Visit note: skin-imaging customer, full-body dermoscopy robot

The customer leases imaging equipment to dermatology clinics and keeps it running with its own technicians. Photographing a whole skin by hand takes a nurse too long, and the pictures are hard to compare from year to year. They want a full-body dermoscopy robot: an arm on a wheeled column that moves a lit camera over a standing patient without touching them. They expect to take 100 a year.

What they need:
- The camera must face the skin squarely at any height from 300 to 1,800 mm above the floor. The patient turns round between passes. The machine has to find the body's outline itself, and the pictures must be free of glare.
- The arm carries 2 kg at full reach, camera head included. Its flange is ISO 9409-1-31.5-4-M5, because they will change heads later.
- One person rolls it between rooms through 800 mm doors. It may weigh up to 140 kg. The column stays under 1,750 mm, so that staff and patient can see each other.
- It must not tip when pushed with 150 N at a height of 1.5 m from any side (IEC 60601-1).
- It runs from a 230 V socket through a C14 inlet, at 500 W.
- If mains fails, the arm must still be able to park. There is an emergency stop within the patient's reach, and a stopped arm can be pushed off a patient by hand.
- No cables outside the arm, as patients stand close to it.
- There is a touch screen for the patient in front (VESA 100) and one for the operator behind.
- Technicians want all the cart's electronics behind one cover, and to change a single arm joint on site.

It is used indoors, in clinics, for many short scans a day. This is a premium product: safety and picture quality come before price. Processes and suppliers are open.

# The design

**Where the shoulder goes**

The camera works from 300 to 1,800 mm, so the middle of its range is 1,050 mm. I put the arm's first axis there, horizontal, coming straight out of the column. A camera on a vertical lift would be simpler, but its rail would have to reach 1,800 mm and the column may not. A normal upright arm on a low plinth, with its shoulder at 600 mm, fails at the top, as the sums below show.

The camera looks square to its stem, 451 mm beyond the wrist pitch axis (106 + 62 + 283). From shoulder to wrist the arm measures 210 + 210 + 208 + 106 = 734 mm. With the stem upright and the camera at 1,800, the wrist is at 1,349, which is 299 above the shoulder. That leaves √(734² − 299²) = 670 mm of forward reach, and the same at 300 with the stem hanging. On the low plinth the wrist would have to rise 749, more than the arm has. In the middle of the range the wrist's limit of 120 degrees bites, and about 570 mm remains.

Six axes could place the camera. A seventh lets the elbow swing aside while the camera keeps its place, which matters beside a patient. So I use seven, with roll and pitch alternating.

**What the joints must hold**

Stretched level, 2 kg at the flange is 902 mm from the shoulder: 2 × 9.81 × 0.902 = 18 Nm. The arm beyond the shoulder is about 5.5 kg, centred some 0.47 m out: another 25 Nm. Axes 1 and 2 therefore see about 43 Nm. At the elbow the payload gives 2 × 9.81 × 0.482 = 9.5 Nm and the forearm about 6 more. At the wrist pitch the payload gives 3.3 Nm. The payload's centre lies beyond the flange, which adds about 2 Nm for every 100 mm.

Two module sizes cover this. The large one serves axes 1 to 4: a 0.45 Nm frameless motor and a 100:1 strain wave gear, about 32 Nm after losses and 74 at peak. The small one serves axes 5 to 7 with 13 and 34 Nm. Small modules throughout would fail: the payload alone takes 18 Nm at the shoulder, over their rated 13, and the arm's own weight would bring that to their peak of 34 or beyond. The large gear is rated 51 Nm average and the small one 14. Output speeds are 80 and 70 degrees a second.

Axes 1 and 2 are thus over their rated torque when the arm is stretched level, though well under their peak. A larger module would cure that and make everything behind it heavier. The gear can take it, so axes 1 and 2 need stronger motors: with the payload's centre some 150 mm beyond the flange (3 Nm) and brakes in the wrist (about 2) they must hold 48 Nm, which takes at least 0.45 × 48/32 = 0.68 Nm. Their room, heat and current, the drives' 15 A fuse and the gear's thin margin to 51 Nm have to be worked out anew.

In each module a crossed roller bearing carries the bending, 66 mm outside in the large size and 51 in the small. Housings, carriers and output rings are turned from 6061-T6: they are round, need true seats, and at 400 and 300 a year need no tooling. The torque flange is 7075-T6, with four gauged spokes, so that each joint feels a touch. The large joints have spring-applied brakes. The small ones have none; a relay shorts their windings when power goes, and the wrist sinks slowly.

**Links and the way through them**

Each link is a curved hollow shell with an opening at each end, and a mill can't reach the room inside. Investment casting in A356 gives that shape without costly dies. The wall is 2 mm, and 3 mm in the shoulder link, which bears the whole arm. With 3 mm throughout I estimate 54 MPa there with the head and 2 kg on top, against a fatigue strength near 60 in temper T6. That is thin, so the wall of the link's neck is 5 mm, thickened inward, which makes its narrowest section, 37 by 74 mm, 1.4 times as strong: about 54/1.4 = 39 MPa. It still needs a load test. The cap over axis 2's drive stays at 3 mm to clear the leads, so the test must load it too. Turned end rings, bonded in with a 0.3 mm glue line, give the castings accurate seats.

Cables run through a 12 mm tube with an 11 mm bore on every joint's axis. Pitch joints let the wires twist. Roll joints turn endlessly and need slip rings. All seven motors at rated power take 335 W, or 14 A at 24 V, so the large slip rings use eight 2 A rings a pole. Each joint has its own drive board, so only supply, data and the camera's coaxial cable pass along the arm.

**A long lens in a flat head**

Camera, lens and liquid lens are 45 + 16 + 65 + 16 = 142 mm long. Pointed straight at the skin they would make a deep, clumsy head. I lay them along the stem and turn the view with a 45 degree mirror, and the head is 65 mm deep. Twenty-eight white LEDs surround the window. Crossed polarising films take out the skin's shine. They are oblong, 74 x 78 and 55 x 52, so they go in only with their axes crossed. The head's shells are printed PA12, which suits their posts and pockets at 100 a year.

**Keeping the cart upright**

A push of 150 N at 1.5 m is 225 Nm. With the castors trailing inward, the wheels stand 234 mm from the middle. With two plates hung under the base, at 110 kg, that gives 110 × 9.81 × 0.234 = 252 Nm. The arm stretched to one side takes 43 of them, and the 209 left fall short. So the base is a 12 mm steel plate with three more 12 mm plates hung under it between the castors, some 76 kg in all. At 124 kg that gives 124 × 9.81 × 0.234 = 285 Nm. A folded steel spine stands on it and carries the arm through a 12 mm aluminium plate.

The large covers are thermoformed ABS, 3.5 mm on column and base and 4.5 on the wings, with draft and rounded edges. Forms for them are cheap, where injection tools this size would not pay. The fascia round the arm's root is the exception: its barrel stands 138 mm out and is only 122 across at the tip, so a formed sheet would thin badly. It is moulded in PC-ABS in an aluminium tool. Four wings carry six depth cameras, spread in height and width, to find the patient.

**Power, stopping and service**

A medical supply feeds a 24 V backup pack, which parks the arm if mains fails. The stop button on the hub opens a safety relay that cuts the power to drives and brakes, so the brakes close. A button at the back, and another on the hub, release the brakes while either is held.

The cart is built upward: plates and castors, spine and electronics, covers, arm mount, column shells, wings. The arm follows from the base outward, and the head comes last. One rear panel with eight screws uncovers the electronics on the spine's back, and the battery comes out there too. The arm's controller hangs there as well: from inside the arm's foot it would come out only once the arm is off its base. To change a joint, the technician unclips a seam band, takes out the radial screws under it and unplugs the leads.

**Check against the brief**

- Camera from 300 to 1,800 mm: met, with at least 570 mm of forward reach from shoulder to wrist.
- Body outline and glare: provided for; to be tested on people.
- Not touching the patient: not shown yet. The distance in which the arm stops has to be worked out from its speed and the sensors' delay, before any test on people.
- 2 kg at full reach: missed as a lasting load (43 Nm against 32 rated); held for short times. The flange's screw circle, threads and pilot are as specified.
- 800 mm door: met; the wings span about 677 mm, the base 626, and castors swung right out 761. Whether one person can roll it is open; the push it takes, also over door sills, has to be measured.
- Column height: met, about 1,552 mm against 1,750.
- Mass: to be weighed; I budget 124 kg, and my estimate of the pieces comes nearer 135. That leaves 5 kg, from which the stronger motors and the wrist's brakes still come off.
- Tipping: to be tested. Sideways it holds at 124 kg with the arm folded, 285 Nm against 225. With the arm stretched to that side it isn't shown: with 48 Nm for the changed arm, 124 × 9.81 × 0.234 − 48 = 237 Nm is left, only 5% over the push on estimated masses, so the sum must be redone with weighed ones. Front to back at 124 kg, the centre of mass must lie 22 to 78 mm behind the column's face. Where the centre lies with the arm forward has to be worked out.
- 230 V and 500 W: met in normal running by estimate, as the arm averages some 36 W and all else takes about (9.1 + 0.85) × 24 + 10 = 249 W, which leaves over 200 W for losses and charging; peaks draw on the pack and are to be tested.
- Emergency stop within the patient's reach: missed further back, else to be tested. It sits close to the column, so a patient who stands further back must step forward. A radio stop in the patient's hand must open the same relay, also when its signal or battery fails. Which one to buy, and where its aerial goes, as the spine and the rear panel are metal, has to be worked out.
- Parking on battery, and pushing the stopped arm away: provided, as the 6 Ah pack lasts 12 minutes even at its full 30 A; the drag of the shorted motors is to be tested. With a release button at the back alone, this might take two people. So a second one sits on the hub, under the left handle, for one person to hold while pushing, with a collar against a chance press, as the arm can sink while it is held.
- All the cart's electronics behind one cover: missed by the wings' depth cameras and buttons, and by the hub's lights, speakers, camera and buttons, which sit behind other covers. These must face the patient; may they stay there?
- No outside cables, both screens (17 inch on VESA 100 in front, 10 inch behind), single joints changed on site (one band and at most 12 radial screws): met.
- 100 a year: met by the processes chosen. Price: not costed.
- Many short scans a day: the life of the gears, the slip rings and the wires that twist in the pitch joints has to be worked out, for which I need the customer's number of scans a day.

Two more trade-offs are mine: joint limits are set in software without hard stops, and the wrist isn't held without power. Either can pinch a patient: the pitch joints need hard stops, and the small modules brakes on the same release, which add to the 43 Nm. Where the stops fit, what blow they must take, and how the small modules make room for brakes have to be worked out.

The model below doesn't have the stronger motors, the radio stop, the hard stops or the wrist's brakes yet. All of them must be in before we release it.

design.py (build123d, millimetres) builds the pieces and their assembly, and ends with product, the parts list, where each made piece names the folder of its shop programs. Its other words: bodies: what moves as one, the first standing still; joins: how the copies of a body hold; joints: a tree, each at 0 in the pose drawn; couples: gears, screws, belts and cables; cables: drawn only; order: each copy with the way it comes from, and how far; show: about six seconds of the product at work; yearly: how many are made in a year; spec: the ratings, loads, sizes and flows of such a product; drives: what moves each axis; tools: tool points with their payload. Part 1 of 4:

FILE: design.py
"""Full-body dermoscopy robot: a wheeled column with camera wings, a seven-axis arm and a lit camera head."""

import functools
import math
from bisect import bisect_left
from collections import defaultdict
from itertools import accumulate
from types import SimpleNamespace as Sizes

from build123d import *


# ---------------------------------------------------------------- arm
AXIS_1_HEIGHT = 1050
AXIS_1_OUT = 160  # from the column's face to the middle of the first band
LENGTHS = (128, 210, 210, 208, 106, 106)  # from each axis to the next, to the middles of the bands
SIDE_STEP = 13  # upper arm and forearm each step aside by this
BAND_ASIDE = 9.5  # from a link's axis to the middle of the shoulder's or elbow's band
FLANGE = 62  # from axis 7's band to the tool flange
POSE = (-1, 50, 106.5, 89, -74.5, -50.5, 20.5)  # from the straight arm
PITCH_LIMITS = {2: 129, 4: 148, 6: 120}
RATIO = 100
CLOCKING = {2: 10, 4: 45, 6: 50}  # turns the far end ring of a pitch joint so that its screws lie clear of the links
BAND_SLITS = (270, 0, 270, 0, 180, 270, 135)  # the way that each band's slit faces
FIT = 0.02  # comes off the radius of a spigot
PRESS = 0.005  # goes on the radius of a ground journal: k5
SLIDE = 0.01  # goes on the radius of a bearing's bore: H7
SEAL_GRIP, BAND_GRIP = 0.15, 0.3  # on the radius: by so much a lip seal and a seam band are sprung
BOND = 0.05  # glue line
BREAK = 0.3  # broken edge
LEAD = 0.5  # lead-in chamfer

# Joint modules. Radii, and heights above the seam on the motor's side
LARGE = Sizes(
    name="Large", skin=46, band=29, collar=3, cap=40, rated=32, peak=74, speed=80, motor="65 W, 0.45 N m, 1 N m peak at 8 A, 0.9 ohm",
    sleeve=44.5, spigot=43, seat=41, stop=40.2, neck=40, lap=10, shoulder=4, radial_screws=6, radial_at=7,
    housing_rear=-8.5, shield=2, stator=34, stator_bore=20, winding=32.5, stack=(-3, 5), coils=(-6.5, 9.5), rear_circle=37.3, rear_screw=3, rear_length=12,
    shaft=10, shaft_bore=8, shaft_end=-20, bearing="6704", bearing_seat=13.5, bearing_width=4, front_bearing=10, rear_bearing=-11,
    cam_flange=16, cam_seat=15.5, cam_circle=12.8, cam_screw=2.5, cam_length=8, cam_hub=3.5, cam_width=6,
    gear_size=17, gear_rating="51 N m average, 143 momentary", gear=30, teeth=21.7, gear_pilot=24, pilot=2.5, gear_z=(19, 25.5), gear_circle=27, gear_screw=3, gear_heads=14.5,
    cup_floor=42.5, boss=13.6, boss_z=(40, 45.5), hub=15, hub_circle=10, hub_screw=4,
    carrier_top=36, roller=(25, 33), roller_z=(38, 46), thread=48, nut=28, seal=18.5, nut_hole=2,
    output_bore=35.4, output_top=50, flange=39.5, plate=4, rim_circle=36.5, rim_screws=8, rim_screw=("ISO7380", 3, 10), windows=(17.5, 28.5), spoke=9,
    track=-22.5, cover_pilot=28, cover=30.5, post=3.9, slip=11, slip_length=42, slip_rings="24 rings of 24 V 2 A",
    grams=dict(stator=150, rotor=62, ring=62, cup=36, cam=43, inner=36, outer=44, race=3, bush=1.3, dowel=1.2, slip=26),
)
SMALL = Sizes(
    name="Small", skin=35, band=27, collar=2.7, cap=34, rated=13, peak=34, speed=70, motor="25 W, 0.19 N m, 0.5 N m peak at 5 A, 2 ohm",
    sleeve=33.6, spigot=32.3, seat=30.5, stop=29.8, neck=29.6, lap=8, shoulder=3, radial_screws=3, radial_at=5.5,
    housing_rear=-7, shield=1.5, stator=25, stator_bore=15, winding=23.5, stack=(-2, 4), coils=(-5, 7.5), rear_circle=27.3, rear_screw=2.5, rear_length=8,
    shaft=8.5, shaft_bore=7, shaft_end=-14, bearing="6703", bearing_seat=11.5, bearing_width=4, front_bearing=8, rear_bearing=-9.5,
    cam_flange=13.3, cam_seat=13.5, cam_circle=11.2, cam_screw=2, cam_length=6, cam_hub=2.5, cam_width=4.5,
    gear_size=14, gear_rating="14 N m average, 70 momentary", gear=25, teeth=17.8, gear_pilot=19, pilot=2, gear_z=(16, 22), gear_circle=22, gear_screw=2.5, gear_heads=11,
    cup_floor=37, boss=11.5, boss_z=(35, 39.5), hub=12.5, hub_circle=8.8, hub_screw=3,
    carrier_top=34.5, roller=(20, 25.5), roller_z=(36.5, 41.5), thread=38, nut=22.5, seal=16, nut_hole=1.5,
    output_bore=25.4, output_top=45, flange=29.6, plate=3.5, rim_circle=27.5, rim_screws=12, rim_screw=("ISO4762", 2, 8), windows=(14.5, 21.5), spoke=7,
    track=-16.5, cover_pilot=24.8, cover=29.6, post=5.8, slip=6.2, slip_length=26, slip_rings="18 rings of 24 V 2 A",
    grams=dict(stator=72, rotor=28, ring=42, cup=20, cam=19, inner=12, outer=15, race=2, bush=0.6, dowel=0.7, slip=8),
)

GEAR_SCREWS, HUB_PLACES, CAM_SCREWS, REAR_SCREWS, SPOKES = 8, 8, 4, 4, 4  # two of the hub's places take dowels
GEAR_LENGTH, HUB_LENGTH, HUB_DOWEL = 16, 16, 12  # of the screws through the circular spline and the hub, and of the hub's dowels
DOWEL_NOSE, DOWEL_STEP = 4, 0.06  # a hub dowel's end in the flexspline: its length, and what comes off its diameter
GEAR_LIP, HUB_SKIRT, CAM_PILOT = (2, 2.5), 2, 9  # the housing's lip round the circular spline (wide, high), the hub's round the flexspline's boss, the shaft's nose in the cam
NIP = 0.15  # the torque flange stands off the output ring by this, so that its screws clamp the bearing
TUBE, TUBE_WALL, TUBE_SEAL, SEAL_WIDTH = 6, 0.5, (8, 3), 4  # the centre tube; the seat and width of its seal in the rotor shaft; the width of the hub's seal
REAR_BUSH, REAR_BUSH_PLAY, REAR_BUSH_GRIP = 10, 0.025, 0.04  # carries the centre tube's encoder end in the rotor shaft: its length, and on the radius its play and its oversize
RING_THREAD_PITCH, RELIEF = 0.75, 1.6
LEAD_HOLE, LEAD_SLEEVE, LEAD_ANGLE = 5, 5.5, 135  # for the motor's leads
OUTPUT_TRACK, MOTOR_TRACK = (8, 14.5), (16.5, 19.5)  # magnetic encoder rings; their poles are so fine that each field dies away within 3
BOARD, BOARD_HOLE, BOARD_CIRCLE, BOARD_NOTCH, PCB = 28, 7, 25.3, (22.5, 13), 1.6  # the drive board of all seven joints; the notch (from, wide) is for the motor's leads
BOARD_GAP, BOARD_RECESS, COVER_FOOT, COVER_BORE, COVER_WINDOW, COVER_POST = 1.4, 1.2, 2, 23.2, 8, 6.5
POWER_CIRCLE, PLUG_MOUTH, SIGNAL_CIRCLE = 16.3, 4, 23.3  # where the plugs stand on the drive board; the power plugs open outward
PLUG_POWER, PLUG_BRAKE, PLUG_KEYS, PLUG_OUT, PLUG_GAUGE, PLUG_IN = 0, 171, 218, 243, 268, 293
SLIP_FLANGE, SLIP_SHAFT, COUPLING = 9, 4.1, 6
BRAKE_FLANGE, BRAKE_LENGTH = 2, 9
ARM_FLANGE, ARM_FLANGE_THICK, ARM_BOLTS, ARM_BORE = 59, 8, 53, 40
ARM_DOWEL_HOLE, ARM_DOWEL_SLOT = 6.03, 7  # one dowel locates the arm in a hole; the other clocks it in a slot so long
TOOL_CIRCLE, TOOL_PILOT, TOOL_FLOOR = 31.5 / 2, 10, 8  # ISO 9409-1-31.5-4-M5
WRIST_BUTTON_AT, WRIST_BUTTON_ANGLES, WRIST_BUTTON, WRIST_BUTTON_DEPTH = 36, (105, 285), 8, 5

# Links, from the seam of their pitch joint: x out along its axis, z along the link.
# axis: x of the link's own axis; rows: z, inner x, outer x, half width, fullness of the section
CAP_FULLNESS = 4.2
LINK_WALL, COLLAR_BLEND, LINK_BOND = 2, 8, 0.3  # the wall thickens to a collar round each end ring; the glue line takes up the casting's tolerance
SHOULDER_WALL, SHOULDER_RIM = ((44, 3), (52, 5), (70, 5), (80, 3)), (3, 2, 1, 0)  # the shoulder link bears the whole arm: its wall (z, thickness), thickest round the neck, and the round sections that keep its collar full, from the roll end
SHOULDER_LINK = Sizes(pitch=LARGE, roll=LARGE, axis=-5, end=113.5, blend=10, fan=54, rows=(
    (-15, 18, 30, 14, 2), (15, 12, 38, 34, 2.4), (40, 9, 40, 37, 2.6), (55, 3, 40, 37, 2.5), (64, -16, 40, 39, 2.2), (73, -40, 41, 43, 2), (86, -51, 41, 46, 2), (114, -51, 41, 46, 2)))
UPPER_ARM = Sizes(pitch=LARGE, roll=LARGE, axis=-11, end=195.5, blend=10, fan=66, rows=(
    (-15, 18, 30, 14, 2), (15, 12, 38, 32, 2.4), (40, 10, 39, 33, 2.6), (66, 6, 38, 31, 2.6), (91, -3, 37, 33, 2.4), (116, -19, 36, 38, 2.2), (139, -37, 35, 43, 2), (165, -53, 35, 45, 2), (186, -57, 35, 46, 2), (196, -57, 35, 46, 2)))
ELBOW_LINK = Sizes(pitch=LARGE, roll=LARGE, axis=-5, end=195.5, blend=10, fan=66, rows=(
    (-15, 18, 30, 14, 2), (15, 12, 38, 32, 2.4), (40, 10, 40, 33, 2.6), (66, 6, 40, 32, 2.6), (91, -3, 40, 34, 2.4), (116, -18, 41, 38, 2.2), (139, -35, 41, 42, 2), (165, -49, 41, 45, 2), (184, -51, 41, 46, 2), (196, -51, 41, 46, 2)))
FOREARM = Sizes(pitch=LARGE, roll=SMALL, axis=-11, end=194.5, blend=12, fan=62, rows=(
    (-15, 18, 30, 14, 2), (15, 12, 38, 32, 2.4), (40, 8, 38, 31, 2.5), (75, 0, 35, 28, 2.3), (110, -14, 30, 29, 2.1), (145, -31, 26, 32, 2), (172, -43, 24, 34, 2), (187, -46, 24, 35, 2), (195, -46, 24, 35, 2)))
WRIST_LINK = Sizes(pitch=SMALL, roll=SMALL, axis=-13.5, end=92.5, blend=6, fan=44, rows=(
    (-12, 14, 26, 10, 2), (10, 8, 32, 26, 2.4), (30, 4, 30, 27, 2.6), (46, 2, 26, 26, 2.6), (53, -7, 24, 28, 2.3), (58, -33, 23, 31, 2), (64, -45, 22, 34, 2), (73, -48.5, 21.5, 35, 2), (93, -48.5, 21.5, 35, 2)))

# ---------------------------------------------------------------- head: z along the stem from the tool flange, y the line of sight
HEAD_CENTRE = 283
HEAD_FACE, HEAD_SEAM, HEAD_GASKET, HEAD_BACK = 38, -4, -19, -27
HEAD_WALL, HEAD_TAPER, HEAD_SPLIT, GASKET, GASKET_GAP = 2.5, 4.5, 210, 1.5, 1.2
HEAD_OUTLINE = [(54.5, 0, 280), (50.5, 50.5, 29), (0, 54.5, 280), (-50.5, 50.5, 29), (-54.5, 0, 280), (-50.5, -50.5, 29), (0, -54.5, 280), (50.5, -50.5, 29)]
STEM_ROWS = ((0, 36, -36, 36, 2), (40, 36, -36, 36, 2), (120, 35, -35, 35, 2), (185, 35, -31, 34, 2.1), (212, 37, -26, 34.5, 2.3), (230, 40, -19, 35, 2.6), (250, 44, -14, 35, 3))  # z, half width, back, front, fullness
BEZEL_BORDER, GLAZING, LED_RING, HEAD_WINDOW = 3, 2, 74, 53
BEZEL_SCREWS = ((42, -33), (-42, -33), (0, 42))
LED_FLOOR, LED_BOARD, LED_BOARD_WINDOW, LED_SQUARE, LEDS_A_SIDE = 32, 72, 56, 64, 8
CAP_SCREWS, CAP_POSTS_END, CAP_COUNTERBORE = [(x, z) for x in (-34, 34) for z in (-34, 34)], -16, 3
POST_EYE = (8.4, 7.4)  # the rear shell's slots round the posts: long, wide
RANGER_AT, RANGER_TOP, RANGER, RANGER_BOSS = 47, 43, (17, 32, 12), (21, 46)
RANGER_DRAFT, RANGER_SEAM, RANGER_BLEND, SEAM = 20, 4.5, 5, 0.5
ADAPTER, ADAPTER_THICK, STEM_SCREW_ANGLES = 32, 8, (210, 270, 330)
CHASSIS, CHASSIS_WALL, CHASSIS_END, CHASSIS_PLUG, CAMERA_FLANGE = 27.5, 1.5, 115, 8, 3
CAMERA, CAMERA_CIRCLE, CAMERA_SNOUT = (34, 34, 45), 19, 16
LENS, LIQUID_LENS, MIRROR = (19, 65), (20, 16), (46, 48, 2)
FILM, POLARISER, ANALYSER = 0.5, (74, 78), (55, 52)  # polarising films behind the windows; both are oblong, so they fit only with their axes crossed
LED_DRIVER, LED_DRIVER_AT = (20.3, 31.8, 12.2), 37
HEAD_FUSE, HEAD_FUSE_AT, FUSE_PINS = (6.4, 8.8), 15, 2.54  # guards the LED driver and its lead; it stands on the adapter's floor, pins up

# ---------------------------------------------------------------- column: outlines are corners with their radii
SHEET = 3.5  # wall of the formed shells
DRAFT = 1.5
COLUMN_FOOT, COLUMN_TOP, COLUMN_HALF, COLUMN_EDGE = 322.5, 1555, 180, 16
COLUMN_SEAM = 56  # y of the front shell's rim
COLUMN_CORNERS = [(COLUMN_HALF, 296, 24), (COLUMN_HALF, COLUMN_TOP - 11, 52), (0, COLUMN_TOP, 1800), (-COLUMN_HALF, COLUMN_TOP - 11, 52), (-COLUMN_HALF, 296, 24)]
FACE_LINE = [(280, -36, 0), (470, 42, 330), (AXIS_1_HEIGHT, -2, 1600), (1580, 20, 0)]  # z, y, radius
REAR_RIM, REAR_TOP, REAR_HALF, REAR_EDGE = 50, 1500, 175.5, 22
REAR_CORNERS = [(REAR_HALF, 280, 32), (REAR_HALF, REAR_TOP, 45), (-REAR_HALF, REAR_TOP, 45), (-REAR_HALF, 280, 32)]  # this one stays square round the spine
REAR_LINE = [(260, 300, 0), (1520, 105, 0)]  # z, y
TOP_PLATE_FOOT = 1480
SCREEN_HALF, SCREEN_TOP, SCREEN_FOOT, SCREEN_DEPTH, SHUT_LINE = 137, 1506, 1162, 14, 0.6
VESA = 100  # VESA MIS-D 100, M4
SLOT_WIDTH, SLOT_FOOT, SLOT_TOP = 26, 648, 866
REAR_SCREEN_AT, REAR_SCREEN = 1257, (170, 240)
PANEL_HALF, PANEL_FOOT, PANEL_TOP, PANEL_GAP, PANEL_SCREW, SHELL_SCREW = 125, 324.5, 1435, 1, 110, 137  # the service panel in the back
FANS, FAN, FAN_THICK, FAN_HOLES = ((-60, 760), (60, 760)), 80, 25, 71.5
VENTS, VENT_LENGTH, VENT_WIDTH, VENT_PITCH = [*((x, z, 6) for x, z in FANS), (0, 470, 18)], 60, 6, 10  # x, z, number of slots
KEYS_AT, PANEL_KEYS = 1085, (("Main switch", -70), ("Panel button", 40), ("Panel button", 80))  # on and off, reset after a stop, brake release
INLET_AT, INLET, INLET_SCREWS, PANEL_EARTH = 395, (48, 28), 60, -60  # IEC 60320 C14

# hub: y up from axis 1, z out toward the patient; rows: z, half width, top, bottom, fullness
HUB_ROWS = ((-10, 104, 94, -85, 2.6), (-2, 98, 88, -79, 2.6), (5, 91, 82, -71, 2.5), (18, 84, 77, -66, 2.4), (50, 75, 73, -63.5, 2.2), (100, 66, 67, -62, 2.05), (138, 61, 61, -61, 2))
HUB_WALL, HUB_FRONT, HUB_BULGE = 3, 138, (-97, 72, 92)
LIGHT_RING, LIGHT_RING_Z, LIGHT_BOARD, LIGHT_BOARD_Z, HUB_LEDS = (47, 57.5), (134, 140), (48, 57), 126.5, 42
STOP_AT, STOP_PAD, STOP_PANEL, STOP_TRAVEL = 65, 69.5, 4.5, 3
DOME_CAMERA_AT, DOME_CAMERA = 100, 8
PORT, PORT_AT, PORT_ANGLE = 16, 87, 220  # the round port under the left handle, for the hub's brake release
RELEASE_DEPTH, RELEASE_KEY, RELEASE_COLLAR = 11, 1, 2.5  # how far the release button reaches in, and how far its key and its collar stand out
GRILLE, GRILLE_PITCH, GRILLE_HOLE, SPEAKER_AT = [(124, 38, 14), (124, 98, 14), (58, 98, 11)], 4.2, 2.2, (106, 78)
SPEAKER, SPEAKER_DEPTH = 18, 14
FASCIA_POSTS = [(side * x, y) for side in (-1, 1) for x, y in ((120, 32), (80, -80))]
HANDLE_HEIGHT, HANDLE_EDGE, HANDLE_BOLT, HANDLE_ROOT, HANDLE_BAR = 42, 3, 158, 57, (105, 120)
HANDLE_BOLTS, HANDLE_SPACER = [(side * HANDLE_BOLT, y) for side in (-1, 1) for y in (-10, 10)], 14
HANDLE_CORNERS = [(150, 0, 0), (166, 0, 0), (166, 20, 40), (131, HANDLE_BAR[1], 16), (HANDLE_ROOT, HANDLE_BAR[1], 0), (HANDLE_ROOT, HANDLE_BAR[0], 0), (120, HANDLE_BAR[0], 10), (150, 18, 30)]

# wings: x out from the middle, y up from the wing's centre, z back from its face; ends: where the back slopes off, and at what angle; lean: of the outer wall
WING_LEAN, WING_WALL, WING_ROOT, WING_FACE = 2.4, 4.5, 177, 3
UPPER_WING = Sizes(name="Upper", front=74, height=1202, depth=62, edge=8, draft=3, lean=(300, 16), ends=(251, 35), stations=(-206, 206), notch=66, upright=False, grip=(84, 30), button=(256, -252), corners=[
    (WING_ROOT, 288, 11), (WING_ROOT, 162, 11), (264, 154, 30), (270, 0, 2400), (264, -154, 30), (WING_ROOT, -162, 11), (WING_ROOT, -288, 11), (326, -275, 70), (343, 0, 2400), (326, 275, 70)])
LOWER_WING = Sizes(name="Lower", front=102, height=523, depth=80, edge=6, draft=3, lean=None, ends=(52, 40), stations=(0,), notch=94, upright=True, grip=None, button=None, corners=[
    (WING_ROOT, 73, 11), (WING_ROOT, -73, 11), (300, -67, 26), (308, 0, 250), (300, 67, 26)])
WING_BUTTON, WING_BUTTON_DEPTH, DEPTH_WINDOW = 14, 10, (90, 20)
DEPTH_CAMERA, DEPTH_CAMERA_AT, DEPTH_CAMERA_HOLES, DEPTH_CAMERA_THREAD, CAMERA_SPACER = (90, 25, 25), 258, 45, 4, (8, 17)
LONG_CAMERA_SPACER = (8, 37)  # brings the cameras of the deeper lower wings up to their windows; bored as for M4, so that a drill reaches through
BRACKET, BRACKET_BEND, BRACKET_FOOT, BRACKET_TIP, BRACKET_HALF, BRACKET_LEG, BRACKET_BOLTS, BRACKET_BOLTS_IN = 5, 7.5, 190, 288, 32, 49, 22, 34.5
WING_SCREWS, WING_SPOT_FACE, WING_SPACER, WING_CABLE_HOLE, WING_NOTCH_REACH, WING_NOTCH_CORNER = ((225, -20), (225, 20)), (10, 0.5), 16, 18, 10, 8  # a USB-C plug passes the cable holes' grommets

# ---------------------------------------------------------------- frame, all
PLATE, BEND = 3, 3  # sheet metal, and its inside radius
WEB, SPINE_HALF, SPINE_TOP = 60, 150, 1440
MOUNT, MOUNT_HALF, MOUNT_Y = 12, 168, (-95, 75)
MOUNT_BOLTS = [(x, y) for x in (-112, 112) for y in (-55, 58)]
CABLE_HOLE, HUB_CABLE_HOLES, CASTOR_CABLE_HOLE = 28, ((0, 0), (72, 50)), 262
BARS, BAR = (345, 660, 1020, 1425), (30, 4)
CARRIER_POSTS = [(x, z) for x in (-100, 100) for z in (1290, 1380)]
STRIP_POSTS = ((0, 690), (0, 825))
FOOT, FOOT_Y, FOOT_HALF = 8, (38, 318), 180
FOOT_BOLTS = [(x, y) for x in (-167, 167) for y in (60, 140, 220, 300)]
DECK, DECK_THICK, DECK_HALF, DECK_Y = 155, 12, 300, (-238, 370)
BALLAST_WIDTH, BELLY_WIDTH, BALLAST_Y = 294, 266, (-200, 320)  # the plates under the base: two ballast plates, and the belly plate below them
BALLAST_BOLTS = [(x, y) for x in (-100, 100) for y in (-160, 280)]
TRAY_HALF, TRAY_Y, TRAY_HEIGHT, TRAY_FOOT = 100, (167, 277), 22, 25
TRAY_SCREWS = [(x, y) for x in (-114, 114) for y in (187, 257)]
SPINE_EARTH, LUG, LUG_TAIL = (50, 372), 1, 13
EAR, EAR_THICK = 14, 2
# bought units: size, where, grams, what; the battery stands on the tray (x, y), away from all heat; the others hang on the back of the spine's web (x, z)
TRAY_UNITS = {
    "Battery pack": ((150, 100, 66), (0, 222), 1600, "LiFePO4 backup pack 24 V 6 Ah 30 A with charger, fuse, protection, thermistor and a remote switch for its output"),
}
SPINE_UNITS = {
    "Computer": ((220, 180, 72), (0, 480), 2800, "imaging computer 24 V 120 W with CoaXPress grabber and digital inputs and outputs"),
    "Power supply": ((130, 86, 43), (-45, 632), 600, "enclosed medical power supply 100-240 V to 24 V 500 W"),
    "Safety relay": ((68, 100, 90), (-85, 745), 620, "two-channel safety relay with reset input and two two-pole contactors 24 V 25 A"),
    "Network switch": ((80, 100, 30), (82, 745), 330, "Ethernet switch with USB hub 24 V 30 W"),
    "Fuse block": ((68, 60, 45), (-85, 885), 180, "fused distribution block 24 V 30 A"),
    "Amplifier": ((80, 60, 25), (82, 885), 140, "audio amplifier 24 V 2 x 5 W"),
    "Arm controller": ((68, 100, 60), (-80, 1190), 260, "robot arm controller 24 V 10 W with Ethernet, CAN, brake output and a 15 A way for the drives"),
}

# ---------------------------------------------------------------- base
BASE_HALF, BASE_FRONT, BASE_REAR, BASE_EDGE = 313, -258, 385, 14
SKIRT_FOOT, LID_RIM, LID_TOP, LID_BORDER, LID_PROUD, LID_GAP = 150, 195, 322, 23, 9, 0.8
BASE_CORNERS = [(BASE_HALF, BASE_FRONT + 6, 48), (BASE_HALF, BASE_REAR, 75), (-BASE_HALF, BASE_REAR, 75), (-BASE_HALF, BASE_FRONT + 6, 48), (0, BASE_FRONT - 2, 4000)]
LID_LINE = [(-300, 191, 0), (-95, LID_TOP, 230), (420, LID_TOP, 0)]  # y, z, radius
LID_OPENING = (155, 54, 286)  # half width, from and to y
BLOCKS, BLOCK_SCREW = (-100, 200), 286
CASTOR_HALF, CASTOR_Y = 276, (-205, 305)
CASTORS = list(zip([(side * CASTOR_HALF, y) for y in CASTOR_Y for side in (-1, 1)], (203, 220, 205, 215)))  # stem, and the way its wheels trail
WHEEL, TYRE, TRAIL, CASTOR_BODY, WHEEL_WIDTH = 62.5, 4.5, 42, 44, 15

# ---------------------------------------------------------------- threads and screws
PITCH = {2: 0.4, 2.5: 0.45, 3: 0.5, 4: 0.7, 5: 0.8, 6: 1, 8: 1.25, 12: 1.75}
CLEAR = {2: 2.4, 2.5: 2.9, 3: 3.4, 4: 4.5, 5: 5.5, 6: 6.6, 8: 9}
CLINCH = {4: (5.4, 7.9, 2), 6: (8.7, 11, 4)}  # self-clinching nuts: hole, across, high
PILOT = {2.2: 1.7, 2.9: 2.3, 4.2: 3.3}
HEADS = {  # across, high
    "ISO4762": {2: (3.8, 2), 2.5: (4.5, 2.5), 3: (5.5, 3), 4: (7, 4), 5: (8.5, 5), 6: (10, 6), 8: (13, 8)},
    "ISO7380": {2.5: (4.7, 1.4), 3: (5.7, 1.65), 4: (7.6, 2.2)},
    "ISO10642": {3: (6.72, 1.86), 8: (17.92, 4.96)},
    "TAPPING": {2.2: (4.2, 1.8), 2.9: (5.5, 2.4), 4.2: (8, 3.5)},
}
SCREW_NAMES = {"ISO4762": "Cap screw M", "ISO7380": "Button screw M", "ISO10642": "Countersunk screw M", "TAPPING": "Tapping screw "}
SUNK = 0.2  # a countersunk head lies this far under a round face


# ---------------------------------------------------------------- drawing aids
UP = (Align.CENTER, Align.CENTER, Align.MIN)
DOWN = (Align.CENTER, Align.CENTER, Align.MAX)


def polar(radius, angle):
    return radius * math.cos(math.radians(angle)), radius * math.sin(math.radians(angle))


def circle_of(radius, count, start=0):
    return [polar(radius, start + 360 * k / count) for k in range(count)]


def chamfered(corners):
    """The points of a turned section (r, z); a third number chamfers that corner."""
    points = []
    for before, corner, after in zip(corners[-1:] + corners[:-1], corners, corners[1:] + corners[:1]):
        here = Vector(corner[:2])
        ends = [here + (Vector(other[:2]) - here).normalized() * corner[2] for other in (before, after)] if len(corner) > 2 else [here]
        points += [(round(end.X, 4), round(end.Y, 4)) for end in ends]
    return points


def half_section(corners):
    """A sketch to revolve about Z."""
    return Plane.XZ * Face(Wire.make_polygon(chamfered(corners)))


def ring_section(inner, outer, low, high, edge=0.0):
    return [(r, z, edge) if edge and r else (r, z) for r, z in ((inner, low), (outer, low), (outer, high), (inner, high))]


def outline(corners, inset=0.0):
    """A face inside corners (x, y, radius) that run anticlockwise, set in by inset."""
    bends = []
    for before, (x, y, radius), after in zip(corners[-1:] + corners[:-1], corners, corners[1:] + corners[:1]):
        into, away = (Vector(x, y) - Vector(before[:2])).normalized(), (Vector(after[:2]) - Vector(x, y)).normalized()
        turn = math.atan2(into.cross(away).Z, into.dot(away))
        inward = Vector(-into.Y - away.Y, into.X + away.X).normalized()
        tip = Vector(x, y) + inward * inset / math.cos(turn / 2)
        radius = max(radius - math.copysign(1, turn) * inset, 0) if radius else 0
        tangent = radius * math.tan(abs(turn) / 2)
        bends.append((tip - into * tangent, tip + inward * math.copysign(radius / math.cos(turn / 2) - radius, turn), tip + away * tangent))
    edges = []
    for bend, following in zip(bends, bends[1:] + bends[:1]):
        if (bend[0] - bend[2]).length > 1e-6:
            edges.append(Edge.make_three_point_arc(*bend))
        edges.append(Edge.make_line(bend[2], following[0]))
    return Face(Wire(edges))


def between(rows, at):
    """The row at `at`, on curves through the rows that never overshoot them."""
    at = min(max(at, rows[0][0]), rows[-1][0])
    k = min(sum(row[0] <= at for row in rows), len(rows) - 1) - 1
    span = rows[k + 1][0] - rows[k][0]
    t = (at - rows[k][0]) / span
    rate = lambda i, column: (rows[i + 1][column] - rows[i][column]) / (rows[i + 1][0] - rows[i][0])

    def slope(i, column):
        a, b = rate(max(i - 1, 0), column), rate(min(i, len(rows) - 2), column)
        return 2 * a * b / (a + b) if a * b > 0 else 0

    return [(1 + 2 * t) * (1 - t) ** 2 * rows[k][c] + t * (1 - t) ** 2 * span * slope(k, c) + t * t * (3 - 2 * t) * rows[k + 1][c] + t * t * (t - 1) * span * slope(k + 1, c)
            for c in range(1, len(rows[0]))]


def closed_curve(points):
    """A smooth closed curve through the points, in four quarters. They meet with a kink too small to see, which keeps a loft from twisting."""
    count = len(points) // 4
    edges = []
    for first in range(0, len(points), count):
        at = lambda i: points[(first + i) % len(points)]
        ways = [((at(i + 1) - at(i - 1)) * 8 - at(i + 2) + at(i - 2)) / 12 + (at(count) - at(0)) * 1e-4 for i in (0, count)]
        edges.append(Edge.make_spline([at(i) for i in range(count + 1)], ways, parameters=list(range(count + 1)), scale=False))
    return Wire(edges)


def outside_link(link, p):
    """About how far p lies outside a link: the domed cap of its pitch joint, blended into the neck that its rows give."""
    m = link.pitch
    radius, out = math.hypot(p.Y, p.Z), max(p.X, 0)
    cap = math.hypot(radius, out) * (1 - ((radius / m.skin) ** CAP_FULLNESS + (out / m.cap) ** CAP_FULLNESS + 1e-9) ** (-1 / CAP_FULLNESS))
    cap = max(cap, -p.X - 2) if p.X < -2 else cap
    inner, outer, half, full = between(link.rows, p.Z)
    across = p.X - (inner + outer) / 2
    neck = math.hypot(across, p.Y) * (1 - (abs(2 * across / (outer - inner)) ** full + abs(p.Y / half) ** full + 1e-9) ** (-1 / full))
    neck = max(neck, link.rows[0][0] - p.Z)
    blend = min(max(p.X, 1e-6), link.blend, max(2.2 * (m.cap - p.X) - 2, 1.5))
    return min(cap, neck) - max(blend - abs(cap - neck), 0) ** 2 / (4 * blend)


def link_stations(link):
    """Where a link's sections lie: a fan from the pitch joint's seam round the cap, then evenly along the neck. Each is a point inside and the way across."""
    pivot, stations = Vector(0, 0, link.fan), []
    for angle in (0, 4, 8, 12.5, 17, 22, 27, 33, 40, 48, 57, 67, 78):
        way = Vector(math.sin(math.radians(angle)), 0, -math.cos(math.radians(angle)))
        inside = [d for d in range(130) if outside_link(link, pivot + way * d) < 0]
        stations.append((pivot + way * (inside[0] + inside[-1]) / 2, way))
    height = lambda share: link.fan + (link.end - link.fan) * share
    inner_side = [Vector(between(link.rows, height(k / 400))[0], 0, height(k / 400)) for k in range(401)]
    run = list(accumulate(((b - a).length for a, b in zip(inner_side, inner_side[1:])), initial=0))
    count = round(run[-1] / 8)
    for k in range(count + 1):
        inner = inner_side[min(bisect_left(run, run[-1] * k / count), 400)]
        outer = Vector(between(link.rows, height(k / count))[1], 0, height(k / count))
        stations.append(((inner + outer) / 2, (outer - inner).normalized()))
    return stations


def link_wall(link, p):
    """How thick a link is at the point p of its skin."""
    from_pitch, wall = math.hypot(p.X, max(math.hypot(p.Y, p.Z) - link.pitch.skin, 0)), between(SHOULDER_WALL, p.Z)[0] if link is SHOULDER_LINK else LINK_WALL
    return max(between([(m.lap, m.collar), (m.lap + COLLAR_BLEND, wall)], away)[0] for m, away in ((link.pitch, from_pitch), (link.roll, link.end - p.Z)))


def link_sections(link):
    """A link's sections: those of its skin, and those of the room inside its wall."""
    def hit(start, way):
        near, far = 0.0, 1.0
        while outside_link(link, start + way * far) < 0:
            near, far = far, far + 3
        for _ in range(14):
            middle = (near + far) / 2
            near, far = (middle, far) if outside_link(link, start + way * middle) < 0 else (near, middle)
        return start + way * near

    side, turns, skin, room = Vector(0, 1, 0), circle_of(1, 24), [], []
    stations = link_stations(link)
    for start, way in stations[1:-1]:
        a, b = hit(start, way), hit(start, -way)
        centre = (a + b) / 2
        wide = (hit(centre, side) - centre).length
        skin.append([hit(centre, ((a - centre) * c + side * wide * s).normalized()) for c, s in turns])
    skin.insert(0, [Vector(0, s, -c) * link.pitch.skin for c, s in turns])
    for back in SHOULDER_RIM if link is SHOULDER_LINK else (0,):
        skin.append([Vector(link.axis, 0, link.end - back) + Vector(c, s, 0) * link.roll.skin for c, s in turns])
    for k, ring in enumerate(skin):
        end = {0: Vector(1, 0, 0), len(skin) - 1: Vector(0, 0, 1)}.get(k)
        along = [end if end is not None else skin[k + 1][i] - skin[k - 1][i] for i in range(len(ring))]
        room.append([p - (ring[(i + 1) % len(ring)] - ring[i - 1]).cross(along[i]).normalized() * link_wall(link, p) for i, p in enumerate(ring)])
    return [closed_curve(ring) for ring in skin], [closed_curve(ring) for ring in room]


def formed_outline(corners, z, inset, draft, lean):
    """The outline of a formed shell, z from its rim. lean (x, angle) slopes the wall beyond that x further in."""
    drawn_in = [(x - z * math.tan(math.radians(lean[1])) if lean and x > lean[0] else x, y, radius) for x, y, radius in corners]
    return outline(drawn_in, inset + z * math.tan(math.radians(draft)))


def formed_body(corners, line, edge, inset=0.0, run_on=0.0, border=0.0, draft=DRAFT, lean=None):
    """The solid that a formed shell wraps: corners drawn up along Z with draft, cut off by line (y, z, radius; y rising) and rounded there.
    With inset it is the room inside; run_on carries it on below the rim."""
    high = max(z for _, z, _ in line) + 5
    low = min(z for _, z, _ in line) - 200
    side = [(line[0][0], low, 0), (line[-1][0], low, 0), *line[::-1]]
    section = lambda z: formed_outline(corners, z, border + inset, draft, lean).moved(Pos(0, 0, z))
    with BuildPart() as body:
        if lean:
            loft([section(-run_on), section(high)], ruled=True)
        else:
            extrude(section(-run_on), high + run_on, (0, 0, 1), taper=draft)
        extrude(Plane.YZ * outline(side, inset), 500, both=True, mode=Mode.INTERSECT)
        tops = [f for f in body.faces() if f.normal_at().Z > 0.5]
        rim = [e for f in tops for e in f.edges() if sum(any(e.is_same(other) for other in g.edges()) for g in tops) == 1]
        fillet(rim, edge - inset)
    return body.part


def oval(half, top, bottom, full, z):
    """A section at height z: half wide in x, from bottom to top in y; full is 2 for an ellipse and more for a squarer shape."""
    swell = lambda v: math.copysign(abs(v) ** (2 / full), round(v, 9))
    return closed_curve([Vector(half * swell(c), (top + bottom) / 2 + (top - bottom) / 2 * swell(s), z) for c, s in circle_of(1, 24)])


def rectangle(x0, x1, y0, y1, radius=0):
    return [(x1, y0, radius), (x1, y1, radius), (x0, y1, radius), (x0, y0, radius)]


def holes(at, way, d, depth, tap=False, blind=False, sink=0, counterbore=None, ream=False):
    """A set of holes from the points `at`. way: into the metal, or "radial" toward the Z axis. depth: of the thread, if tapped."""
    ways = [Vector(-p[0], -p[1], 0).normalized() if way == "radial" else Vector(way) for p in at]
    drill = round(d - PITCH[d], 2) if tap else d
    return Sizes(at=[Vector(p) for p in at], ways=ways, d=d, drill=drill, depth=depth, drilled=depth + (2 * PITCH[d] if tap and blind else 0),
                 tap=tap, blind=blind, sink=sink, counterbore=counterbore, ream=ream)


def on(z, points):
    return [(x, y, z) for x, y in points]


def drilled(*sets):
    """The solids that sets of holes take away."""
    cutters = []
    for h in sets:
        mouth = [(h.d / 2, 0.5)]
        if h.sink:
            mouth = [(h.sink / 2 + 0.5, 0.5), (h.d / 2, (h.d - h.sink) / 2)]
        if h.counterbore:
            mouth = [(h.counterbore[0] / 2, 0.5), (h.counterbore[0] / 2, -h.counterbore[1]), (h.d / 2, -h.counterbore[1])]
        foot = [(h.d / 2, -h.depth - 0.5), (0, -h.depth - 0.5)]
        if h.blind:
            foot = [(h.d / 2, -h.depth), *([(h.drill / 2, -h.depth), (h.drill / 2, -h.drilled)] if h.tap else []), (0, -h.drilled - 0.3 * h.drill)]
        cutter = Solid.revolve(half_section([(0, 0.5), *mouth, *foot]), 360, Axis.Z)
        cutters += [cutter.moved(Location(Plane(at, z_dir=-way))) for at, way in zip(h.at, h.ways)]
    return cutters


def turned_part(section, *hole_sets):
    with BuildPart() as piece:
        revolve(half_section(section), Axis.Z)
        if hole_sets:
            add(drilled(*hole_sets), mode=Mode.SUBTRACT)
    return piece.part


def flat_part(face, thick, *hole_sets):
    with BuildPart() as piece:
        extrude(face, thick, (0, 0, 1))
        if hole_sets:
            add(drilled(*hole_sets), mode=Mode.SUBTRACT)
    return piece.part


def pierced(face, *circles):
    """The face with round holes: (points, diameter) each."""
    return face.make_holes([Wire.make_circle(d / 2, Plane((x, y, 0))) for points, d in circles for x, y in points])


def tapped_list(at, way, d, depth):
    """The tapped holes of a bought unit."""
    return [{"male": False, "d": d, "pitch": PITCH[d], "from": list(p), "to": list(Vector(p) + Vector(way) * depth)} for p in at]


DOWNWARD, UPWARD = (0, 0, -1), (0, 0, 1)


# ---------------------------------------------------------------- standard parts
def make_screw(standard, d, length):
    across, high = HEADS[standard][d]
    tip = [(0, -length), (0.1 * d, -length), (d / 2, 0.8 * d - length)] if standard == "TAPPING" else [(0, -length), (d / 2, -length, 0.1 * d)]
    head = {
        "ISO4762": [(d / 2, 0), (across / 2, 0), (across / 2, high, 0.1 * high), (0, high)],
        "ISO7380": [(d / 2, 0), (across / 2, 0), (across / 2, 0.15 * high), (0.4 * across, 0.62 * high), (0.38 * d, high), (0, high)],
        "ISO10642": [(d / 2, -high), (across / 2, 0), (0, 0)],
        "TAPPING": [(d / 2, 0), (across / 2, 0), (across / 2, 0.55 * high), (0.32 * across, high), (0, high)],
    }[standard]
    with BuildPart() as screw:
        revolve(half_section(tip + head), Axis.Z)
        with BuildSketch(Plane.XY.offset(head[-1][1])):
            RegularPolygon(d * (0.45 if standard == "ISO4762" else 0.35), 6)
        extrude(amount=-0.55 * high, mode=Mode.SUBTRACT)
    return screw.part


def make_lock_nut(d, flats, hexagon, high):
    with BuildPart() as nut:
        with BuildSketch():
            RegularPolygon(flats / 2, 6, major_radius=False)
            Circle(d / 2, mode=Mode.SUBTRACT)
        extrude(amount=hexagon)
        revolve(half_section([(d / 2, hexagon), (0.47 * flats, hexagon), (0.4 * flats, high), (d / 2, high)]), Axis.Z)
    return nut.part


def make_clinch_nut(d):
    hole, across, high = CLINCH[d]
    return turned_part([(d / 2, -0.9), (hole / 2, -0.9), (hole / 2, 0), (across / 2, 0), (across / 2, high), (d / 2, high)])


def make_grommet(hole, panel):
    """Its flange lies on z = 0, and its barb snaps out behind the panel."""
    seat, bore = hole / 2, hole / 2 - 1.5
    return turned_part([(bore, -2, LEAD), (seat + 2, -2, LEAD), (seat + 2, 0), (seat, 0), (seat, panel), (seat + 0.7, panel), (seat - 0.3, panel + 2), (bore, panel + 2, LEAD)])


def make_dowel(d, length):
    return turned_part(ring_section(0, d / 2, 0, length, 0.1 * d))


def make_stepped_dowel(d, length):
    """Its thinner nose starts at z = 0."""
    nose = (d - DOWEL_STEP) / 2
    return turned_part([(0, 0), (nose, 0, 0.1 * d), (nose, DOWEL_NOSE), (d / 2, DOWEL_NOSE), (d / 2, length, 0.1 * d), (0, length)])


# ---------------------------------------------------------------- joint modules: made pieces, z along the axis toward the output
def ring_top(m):
    return m.band / 2 - 0.5


def radial_points(m, radius, z):
    return on(z, circle_of(radius, m.radial_screws, 180 / m.radial_screws))


def sleeve_section(m):
    """The part of a link's end that lies under the band: from its outside, round the lip, to the shoulder that the module stops on."""
    return [(m.sleeve, 0), (m.sleeve, ring_top(m), BREAK), (m.seat, ring_top(m), LEAD), (m.seat, -m.shoulder), (m.stop, -m.shoulder)]


def radial_sunk(m):
    """In the small joints the heads lie flush, which keeps the tips clear of the circular spline."""
    return SUNK if m is LARGE else 0


def sleeve_holes(m):
    return holes(radial_points(m, m.sleeve, m.radial_at), "radial", CLEAR[3], m.sleeve - m.seat, sink=HEADS["ISO10642"][3][0] + 2 * radial_sunk(m))


def end_ring_section(m):
    return [(m.stop, -m.lap, BREAK), (m.spigot, -m.lap, LEAD), (m.spigot, 0), *sleeve_section(m)]


def make_end_ring(m):
    return turned_part(end_ring_section(m), sleeve_holes(m))


def housing_section(m):
    wall, face, seat, bore = m.front_bearing + m.bearing_width + 1, m.gear_z[0], m.bearing_seat + SLIDE, m.winding + 1
    lip, rim = m.gear + GEAR_LIP[0], face + GEAR_LIP[1]
    return [(m.stator + FIT, m.housing_rear, BREAK), (m.neck, m.housing_rear, BREAK), (m.neck, -m.shoulder), (m.seat - FIT, -m.shoulder, BREAK), (m.seat - FIT, ring_top(m), BREAK),
            (lip, ring_top(m)), (lip, rim, BREAK), (m.gear + SLIDE, rim, BREAK), (m.gear + SLIDE, face), (m.teeth + 0.8, face, BREAK), (m.teeth + 0.8, wall),
            (seat - 1, wall), (seat - 1, wall - 1), (seat, wall - 1), (seat, m.front_bearing, BREAK), (bore, m.front_bearing), (bore, m.stack[1]), (m.stator + FIT, m.stack[1])]


def gear_points(m):
    return circle_of(m.gear_circle, GEAR_SCREWS, 180 / GEAR_SCREWS)


def rear_points(m):
    return circle_of(m.rear_circle, REAR_SCREWS)


def lead_point(m):
    return polar(m.stator - 3.2, LEAD_ANGLE)


def housing_holes(m):
    head = HEADS["ISO4762"][m.gear_screw][0] + 0.3
    return [holes(on(m.front_bearing, gear_points(m)), UPWARD, CLEAR[m.gear_screw], m.gear_z[0] - m.front_bearing, counterbore=(head, m.gear_heads - m.front_bearing)),
            holes(on(m.housing_rear, rear_points(m)), UPWARD, m.rear_screw, 2 * m.rear_screw + 1, tap=True, blind=True),
            holes(radial_points(m, m.seat - FIT, m.radial_at), "radial", 3, m.seat - m.winding, tap=True)]


def make_housing(m):
    return turned_part(housing_section(m), *housing_holes(m))


def shield_back(m):
    """The small shield has a spigot for the module cover; in the large joints the brake centres the cover."""
    return m.housing_rear - m.shield - (1.5 if m is SMALL else 0)

def shield_section(m):
    face, flange, washer, seat = m.rear_bearing + m.bearing_width, m.housing_rear - m.shield, m.rear_bearing - 0.5, m.bearing_seat + SLIDE
    spigot = [(m.cover_pilot, shield_back(m), BREAK), (m.cover_pilot, flange)] if m is SMALL else []
    return [(seat - 1.5, washer - 1), (seat + 2, washer - 1, BREAK), (seat + 2, shield_back(m)), *spigot, (m.neck, flange, BREAK), (m.neck, m.housing_rear), (m.stator, m.housing_rear),
            (m.stator, face, BREAK), (seat, face, BREAK), (seat, washer), (seat - 1.5, washer)]


def shield_holes(m):
    return [holes(on(m.housing_rear - m.shield, rear_points(m)), UPWARD, CLEAR[m.rear_screw], m.shield),
            holes(on(shield_back(m), [lead_point(m)]), UPWARD, LEAD_HOLE, m.rear_bearing + m.bearing_width - shield_back(m))]


def make_end_shield(m):
    return turned_part(shield_section(m), *shield_holes(m))


def make_lead_sleeve():
    return turned_part(ring_section(LEAD_HOLE / 2 - 0.5, LEAD_HOLE / 2 - FIT, -LEAD_SLEEVE, 0))


def cam_face(m):
    return m.gear_z[0] + 1


def cam_points(m):
    return circle_of(m.cam_circle, CAM_SCREWS)


def shaft_shoulder(m):
    return m.front_bearing + m.bearing_width


def shaft_nose(m):
    return cam_face(m) + 2


def shaft_section(m, stock=0.0):
    """stock is left on the journal for grinding."""
    journal, shoulder, nose, (seat, width) = m.shaft + PRESS + stock, shaft_shoulder(m), shaft_nose(m), TUBE_SEAL
    return [(m.shaft_bore, m.shaft_end, BREAK), (journal, m.shaft_end, BREAK + stock), (journal, shoulder), (m.shaft + 1, shoulder), (m.shaft + 1, m.cam_seat), (m.cam_flange, m.cam_seat, BREAK),
            (m.cam_flange, cam_face(m), BREAK), (CAM_PILOT - SLIDE, cam_face(m)), (CAM_PILOT - SLIDE, nose, BREAK), (seat, nose, BREAK), (seat, nose - width), (TUBE + 0.5, nose - width),
            (TUBE + 0.5, shoulder), (m.shaft_bore, shoulder)]


def shaft_holes(m):
    return [holes(on(cam_face(m), cam_points(m)), DOWNWARD, m.cam_screw, cam_face(m) - m.cam_seat, tap=True)]


def make_rotor_shaft(m):
    return turned_part(shaft_section(m), *shaft_holes(m))


def relief_start(m):
    return m.roller_z[1] - RELIEF


def seal_floor(m):
    return m.output_top - 0.5 - SEAL_WIDTH


def carrier_section(m, relief=True):
    face, top, seat, crest = m.gear_z[1], m.output_top - 0.5, m.roller[0], m.thread / 2
    recess, start = face + m.pilot + 0.2, relief_start(m)
    groove = [(crest - 0.7, start), (crest - 0.7, start + RELIEF), (crest, start + RELIEF)] if relief else [(crest, start)]
    return [(m.teeth + 0.8, recess), (m.gear_pilot + SLIDE, recess), (m.gear_pilot + SLIDE, face, BREAK), (m.gear, face, BREAK), (m.gear, m.carrier_top), (seat + 1.7, m.carrier_top),
            (seat + 1.7, m.roller_z[0]), (seat, m.roller_z[0]), (seat, start, BREAK), *groove, (crest, top, LEAD), (m.seal, top, BREAK), (m.seal, seal_floor(m)),
            (m.hub + 1, seal_floor(m)), (m.hub + 1, m.cup_floor + 0.8), (m.teeth + 0.8, m.cup_floor + 0.8, 1)]


def carrier_holes(m):
    return [holes(on(m.gear_z[1], gear_points(m)), UPWARD, m.gear_screw, m.gear_heads + GEAR_LENGTH + 1 - m.gear_z[1], tap=True, blind=True)]


def make_carrier(m):
    return turned_part(carrier_section(m), *carrier_holes(m))


def nut_section(m, bore=None):
    low, high = m.roller_z[1], m.output_top - 0.5
    return [(bore or m.thread / 2, low), (m.nut, low, BREAK), (m.nut, high, BREAK), (bore or m.thread / 2, high)]


def nut_holes(m):
    """For a pin spanner."""
    return [holes(on(m.output_top - 0.5, circle_of((m.thread / 2 + m.nut) / 2, 2)), DOWNWARD, m.nut_hole, m.output_top - 0.5 - m.roller_z[1])]


def make_bearing_nut(m):
    return turned_part(nut_section(m), *nut_holes(m))


def rim_points(m):
    return circle_of(m.rim_circle, m.rim_screws)


def output_section(m):
    low, shoulder, seat, top = m.band - ring_top(m), m.band + m.shoulder, m.roller[1], m.output_top - NIP
    lip, rim = m.gear + GEAR_LIP[0] + 0.4, m.gear_z[0] + GEAR_LIP[1] + 0.5
    mouth = [(m.output_bore, rim), (lip, rim), (lip, low, BREAK)] if lip > m.output_bore else [(m.output_bore, low, BREAK)]
    return [*mouth, (m.seat - FIT, low, BREAK), (m.seat - FIT, shoulder, BREAK), (m.neck, shoulder), (m.neck, top, BREAK), (seat, top, BREAK),
            (seat, m.roller_z[0]), (seat - 1.7, m.roller_z[0]), (seat - 1.7, m.carrier_top + 0.5), (m.output_bore, m.carrier_top + 0.5)]


def output_holes(m):
    _, d, length = m.rim_screw
    return [holes(on(m.output_top - NIP, rim_points(m)), DOWNWARD, d, length - m.plate + 1, tap=True, blind=True),
            holes(radial_points(m, m.seat - FIT, m.band - m.radial_at), "radial", 3, m.seat - m.output_bore, tap=True)]


def make_output_ring(m):
    return turned_part(output_section(m), *output_holes(m))


def hub_dowel_points(m):
    return circle_of(m.hub_circle, 2)


def hub_points(m):
    return [at for k, at in enumerate(circle_of(m.hub_circle, HUB_PLACES)) if k % (HUB_PLACES // 2)]


def hub_pattern(m, z, depth, screw, dowel):
    """Holes of these diameters for the screws and dowels that join flange, hub and flexspline. A dowel is as thick as a screw."""
    return [holes(on(z, hub_points(m)), DOWNWARD, screw, depth), holes(on(z, hub_dowel_points(m)), DOWNWARD, dowel, depth, ream=True)]


def flange_top(m):
    return m.output_top + m.plate


def flange_section(m):
    """Its bore covers the centre tube's edge."""
    face, seat = m.output_top, m.roller[1]
    return [(TUBE - TUBE_WALL, face + 1), (m.hub + FIT, face + 1), (m.hub + FIT, face, BREAK), (seat - 2.5, face), (seat - 2.5, m.roller_z[1]), (seat - FIT, m.roller_z[1], BREAK), (seat - FIT, face),
            (m.flange, face), (m.flange, flange_top(m), BREAK), (TUBE - TUBE_WALL, flange_top(m), LEAD)]


def flange_holes(m):
    return [*hub_pattern(m, flange_top(m), m.plate - 1, CLEAR[m.hub_screw], m.hub_screw + 0.02), holes(on(flange_top(m), rim_points(m)), DOWNWARD, CLEAR[m.rim_screw[1]], m.plate)]


def flange_window(m):
    """The slot between two spokes of the torque sensor."""
    radius, width = sum(m.windows) / 2, m.windows[1] - m.windows[0]
    start = math.degrees(math.asin((m.spoke + width) / 2 / radius))
    with BuildSketch() as window:
        SlotArc(Edge.make_circle(radius, start_angle=start, end_angle=360 / SPOKES - start), width)
    return window.sketch.face()


def make_torque_flange(m):
    with BuildPart() as flange:
        revolve(half_section(flange_section(m)), Axis.Z)
        add(drilled(*flange_holes(m)), mode=Mode.SUBTRACT)
        with BuildSketch(Plane.XY.offset(m.output_top)):
            with PolarLocations(0, SPOKES):
                add(flange_window(m))
        extrude(amount=m.plate, mode=Mode.SUBTRACT)
    return flange.part


def hub_section(m):
    face, top, bore = m.boss_z[1], m.output_top + 1, TUBE + 0.03
    return [(bore, face, BREAK), (m.boss + SLIDE, face), (m.boss + SLIDE, face - HUB_SKIRT, BREAK), (m.hub, face - HUB_SKIRT, BREAK), (m.hub, top, BREAK), (bore, top, BREAK)]


def hub_holes(m):
    return hub_pattern(m, m.output_top + 1, m.output_top + 1 - m.boss_z[1], CLEAR[m.hub_screw], m.hub_screw - 0.02)


def make_output_hub(m):
    return turned_part(hub_section(m), *hub_holes(m))


def make_centre_tube(m):
    return turned_part(ring_section(TUBE - TUBE_WALL, TUBE, m.track, m.output_top + 0.8))


def make_tube_bush():
    """In the drive board's hole, whose back is z = 0. It keeps the cables off the edges of board and centre tube."""
    bore, plug, nose = TUBE - TUBE_WALL, BOARD_HOLE - 0.1, PCB + BOARD_GAP - 0.5
    return turned_part([(bore, -1, 0.8), (plug + 1, -1), (plug + 1, 0), (plug, 0), (plug, nose, BREAK), (bore, nose)])


def board_points(face_down=False):
    return [(x, -y if face_down else y) for x, y in circle_of(BOARD_CIRCLE, 3, LEAD_ANGLE + 60)]


def make_drive_board():
    """It lies face down in its joint, so the joint's angles count the other way on it."""
    start, wide = BOARD_NOTCH
    with BuildPart() as board:
        with BuildSketch():
            Circle(BOARD)
            Circle(BOARD_HOLE, mode=Mode.SUBTRACT)
            with Locations(*board_points(face_down=True)):
                Circle(1.1, mode=Mode.SUBTRACT)
            with PolarLocations(BOARD, 1, -LEAD_ANGLE):
                RectangleRounded(2 * (BOARD - start), wide, 1, mode=Mode.SUBTRACT)
        extrude(amount=PCB)
    return board.part


def board_seat(m):
    return m.track - BOARD_GAP


def board_top(m):
    return board_seat(m) - PCB


def cover_foot(m):
    return m.housing_rear - m.shield - (BRAKE_FLANGE if m is LARGE else 0)


def cover_section(m):
    foot, seat, bore, recess = cover_foot(m), board_seat(m), m.cover_pilot + FIT, BOARD + 0.05
    step = [(m.neck, foot - COVER_FOOT, BREAK), (m.cover, foot - COVER_FOOT)] if m.cover < m.neck else []
    return [(bore, foot, BREAK), (m.neck, foot, BREAK), *step, (m.cover, seat - BOARD_RECESS, BREAK), (recess, seat - BOARD_RECESS, BREAK), (recess, seat),
            (COVER_BORE, seat), (COVER_BORE, seat + m.post), (bore, seat + m.post)]


def cover_windows():
    """The arcs along which the cover's wall is taken away between its three posts: radius, and from and to what angle."""
    radius = COVER_BORE + COVER_WINDOW / 2 - 0.5
    half = 60 - math.degrees((COVER_POST + COVER_WINDOW) / 2 / radius)
    return [(radius, middle - half, middle + half) for middle in range(LEAD_ANGLE, LEAD_ANGLE + 360, 120)]


def cover_holes(m):
    return [holes(on(cover_foot(m) - COVER_FOOT, rear_points(m)), UPWARD, CLEAR[m.rear_screw], COVER_FOOT),
            holes(on(board_seat(m), board_points()), UPWARD, 2, 4, tap=True, blind=m is SMALL)]


def cover_notches(m):
    """In the large cover's foot, for the motor's leads; the small motor's pass inside it."""
    return [lead_point(m)] if m is LARGE else []


def make_module_cover(m):
    """An open cage. Its foot is centred on the motor's axis, and a recess in its three posts centres the drive board with the encoder chips."""
    with BuildPart() as cover:
        revolve(half_section(cover_section(m)), Axis.Z)
        with BuildSketch(Plane.XY.offset(cover_foot(m) - COVER_FOOT)):
            for radius, start, end in cover_windows():
                SlotArc(Edge.make_circle(radius, start_angle=start, end_angle=end), COVER_WINDOW)
        extrude(amount=board_top(m) - cover_foot(m), mode=Mode.SUBTRACT)
        for at in on(cover_foot(m), cover_notches(m)):
            with Locations(at):
                Cylinder(COVER_WINDOW / 2, COVER_FOOT, align=DOWN, mode=Mode.SUBTRACT)
        add(drilled(*cover_holes(m)), mode=Mode.SUBTRACT)
    return cover.part


def make_band(m):
    """A slit band that is sprung over the radial screws. Two beads grip the motor side's ring; it clears the other ring."""
    bore, bead = m.sleeve + 0.3, m.sleeve - BAND_GRIP
    beads = [corner for z in (ring_top(m) - 1.5, 1.2) for corner in ((bore, z + 0.8), (bead, z + 0.4), (bead, z - 0.4), (bore, z - 0.8))]
    with BuildPart() as band:
        revolve(half_section([(bore, 0.2), (m.skin, 0.2, BREAK), (m.skin, m.band - 0.4, BREAK), (bore, m.band - 0.4), *beads]), Axis.Z)
        Box(m.skin + 1, 0.6, m.band, align=(Align.MIN, Align.CENTER, Align.MIN), mode=Mode.SUBTRACT)
    return band.part


# ---------------------------------------------------------------- joint modules: bought pieces
def make_stator(m):
    return turned_part([(m.stator_bore + 1, m.coils[0], 1), (m.winding, m.coils[0], 1), (m.winding, m.stack[0]), (m.stator, m.stack[0]), (m.stator, m.stack[1], BREAK), (m.winding, m.stack[1]),
                        (m.winding, m.coils[1], 1), (m.stator_bore + 1, m.coils[1], 1), (m.stator_bore + 1, m.stack[1]), (m.stator_bore, m.stack[1]), (m.stator_bore, m.stack[0]), (m.stator_bore + 1, m.stack[0])])


def make_rotor(m):
    """Magnets on a hub, which spaces the two bearings."""
    low, high, hub, magnets = m.rear_bearing + m.bearing_width, m.front_bearing, m.shaft + 1.1, m.stator_bore - 0.5
    return turned_part([(m.shaft + FIT, low), (hub, low), (hub, m.stack[0] - 1), (magnets, m.stack[0] - 1), (magnets, m.stack[1] + 1), (hub, m.stack[1] + 1), (hub, high), (m.shaft + FIT, high)])


def make_inner_race(m):
    width, land = m.bearing_width, m.shaft + 1.2
    return turned_part([(m.shaft, 0, 0.2), (land, 0), (land, 1.2), (land - 0.5, 1.2), (land - 0.5, width - 1.2), (land, width - 1.2), (land, width), (m.shaft, width, 0.2)])


def make_outer_race(m):
    """With its seals, and its balls as one ring."""
    shield, lip, width = m.shaft + 1.25, m.bearing_seat - 1.2, m.bearing_width
    half = [(shield - 0.5, 1.22), (shield, 1.22), (shield, 0.4), (lip, 0.4), (lip, 0), (m.bearing_seat, 0, 0.2)]
    return turned_part(half + [(r, width - z, *edge) for r, z, *edge in half[::-1]])


def make_wave_washer(m):
    """1.5 high when free; drawn flat, filling the gap that it is squeezed into."""
    return turned_part(ring_section(m.bearing_seat - 1.4, m.bearing_seat - 0.2, m.rear_bearing - 0.5, m.rear_bearing))


def make_circular_spline(m):
    low, high = m.gear_z
    return turned_part([(m.teeth + 0.1, low), (m.gear, low, BREAK), (m.gear, high, BREAK), (m.gear_pilot, high), (m.gear_pilot, high + m.pilot, BREAK), (m.teeth + 0.1, high + m.pilot)],
                       holes(on(high, gear_points(m)), DOWNWARD, CLEAR[m.gear_screw], high - low))


def make_flexspline(m):
    mouth, floor, (low, high) = m.gear_z[0] + 0.5, m.cup_floor, m.boss_z
    return turned_part([(TUBE + 0.1, low), (m.boss, low), (m.boss, floor - 0.5), (m.teeth - 0.5, floor - 0.5, 0.6), (m.teeth - 0.5, mouth), (m.teeth, mouth), (m.teeth, floor, 0.9),
                        (m.boss, floor), (m.boss, high, BREAK), (TUBE + 0.1, high)], *hub_pattern(m, high, high - low, m.hub_screw, m.hub_screw + 0.02))


def make_wave_generator(m):
    """The cam with its thin ball bearing; its ellipse is drawn round."""
    face = cam_face(m)
    return turned_part([(CAM_PILOT, face, BREAK), (m.teeth - 0.55, face, BREAK), (m.teeth - 0.55, face + m.cam_width, BREAK), (m.cam_flange, face + m.cam_width), (m.cam_flange, face + m.cam_hub),
                        (CAM_PILOT, face + m.cam_hub)], holes(on(face + m.cam_hub, cam_points(m)), DOWNWARD, CLEAR[m.cam_screw], m.cam_hub))


def make_roller_inner(m):
    return turned_part(ring_section(m.roller[0], sum(m.roller) / 2 - 0.05, *m.roller_z, BREAK))


def make_roller_outer(m):
    return turned_part(ring_section(sum(m.roller) / 2 + 0.05, m.roller[1], *m.roller_z, BREAK))


def make_lip_seal(shaft, seat, width):
    wall, lip, rim = 0.3 * (seat - shaft), shaft - SEAL_GRIP, seat + SEAL_GRIP
    return turned_part([(seat - wall, 0), (rim, 0, BREAK), (rim, width), (shaft + wall, width), (lip, 0.3 * width), (shaft + wall, 0.1 * width), (shaft + 1.6 * wall, width - wall), (seat - wall, width - wall)])


def make_rear_bush(m):
    return turned_part(ring_section(TUBE + REAR_BUSH_PLAY, m.shaft_bore + REAR_BUSH_GRIP, m.shaft_end, m.shaft_end + REAR_BUSH, BREAK))
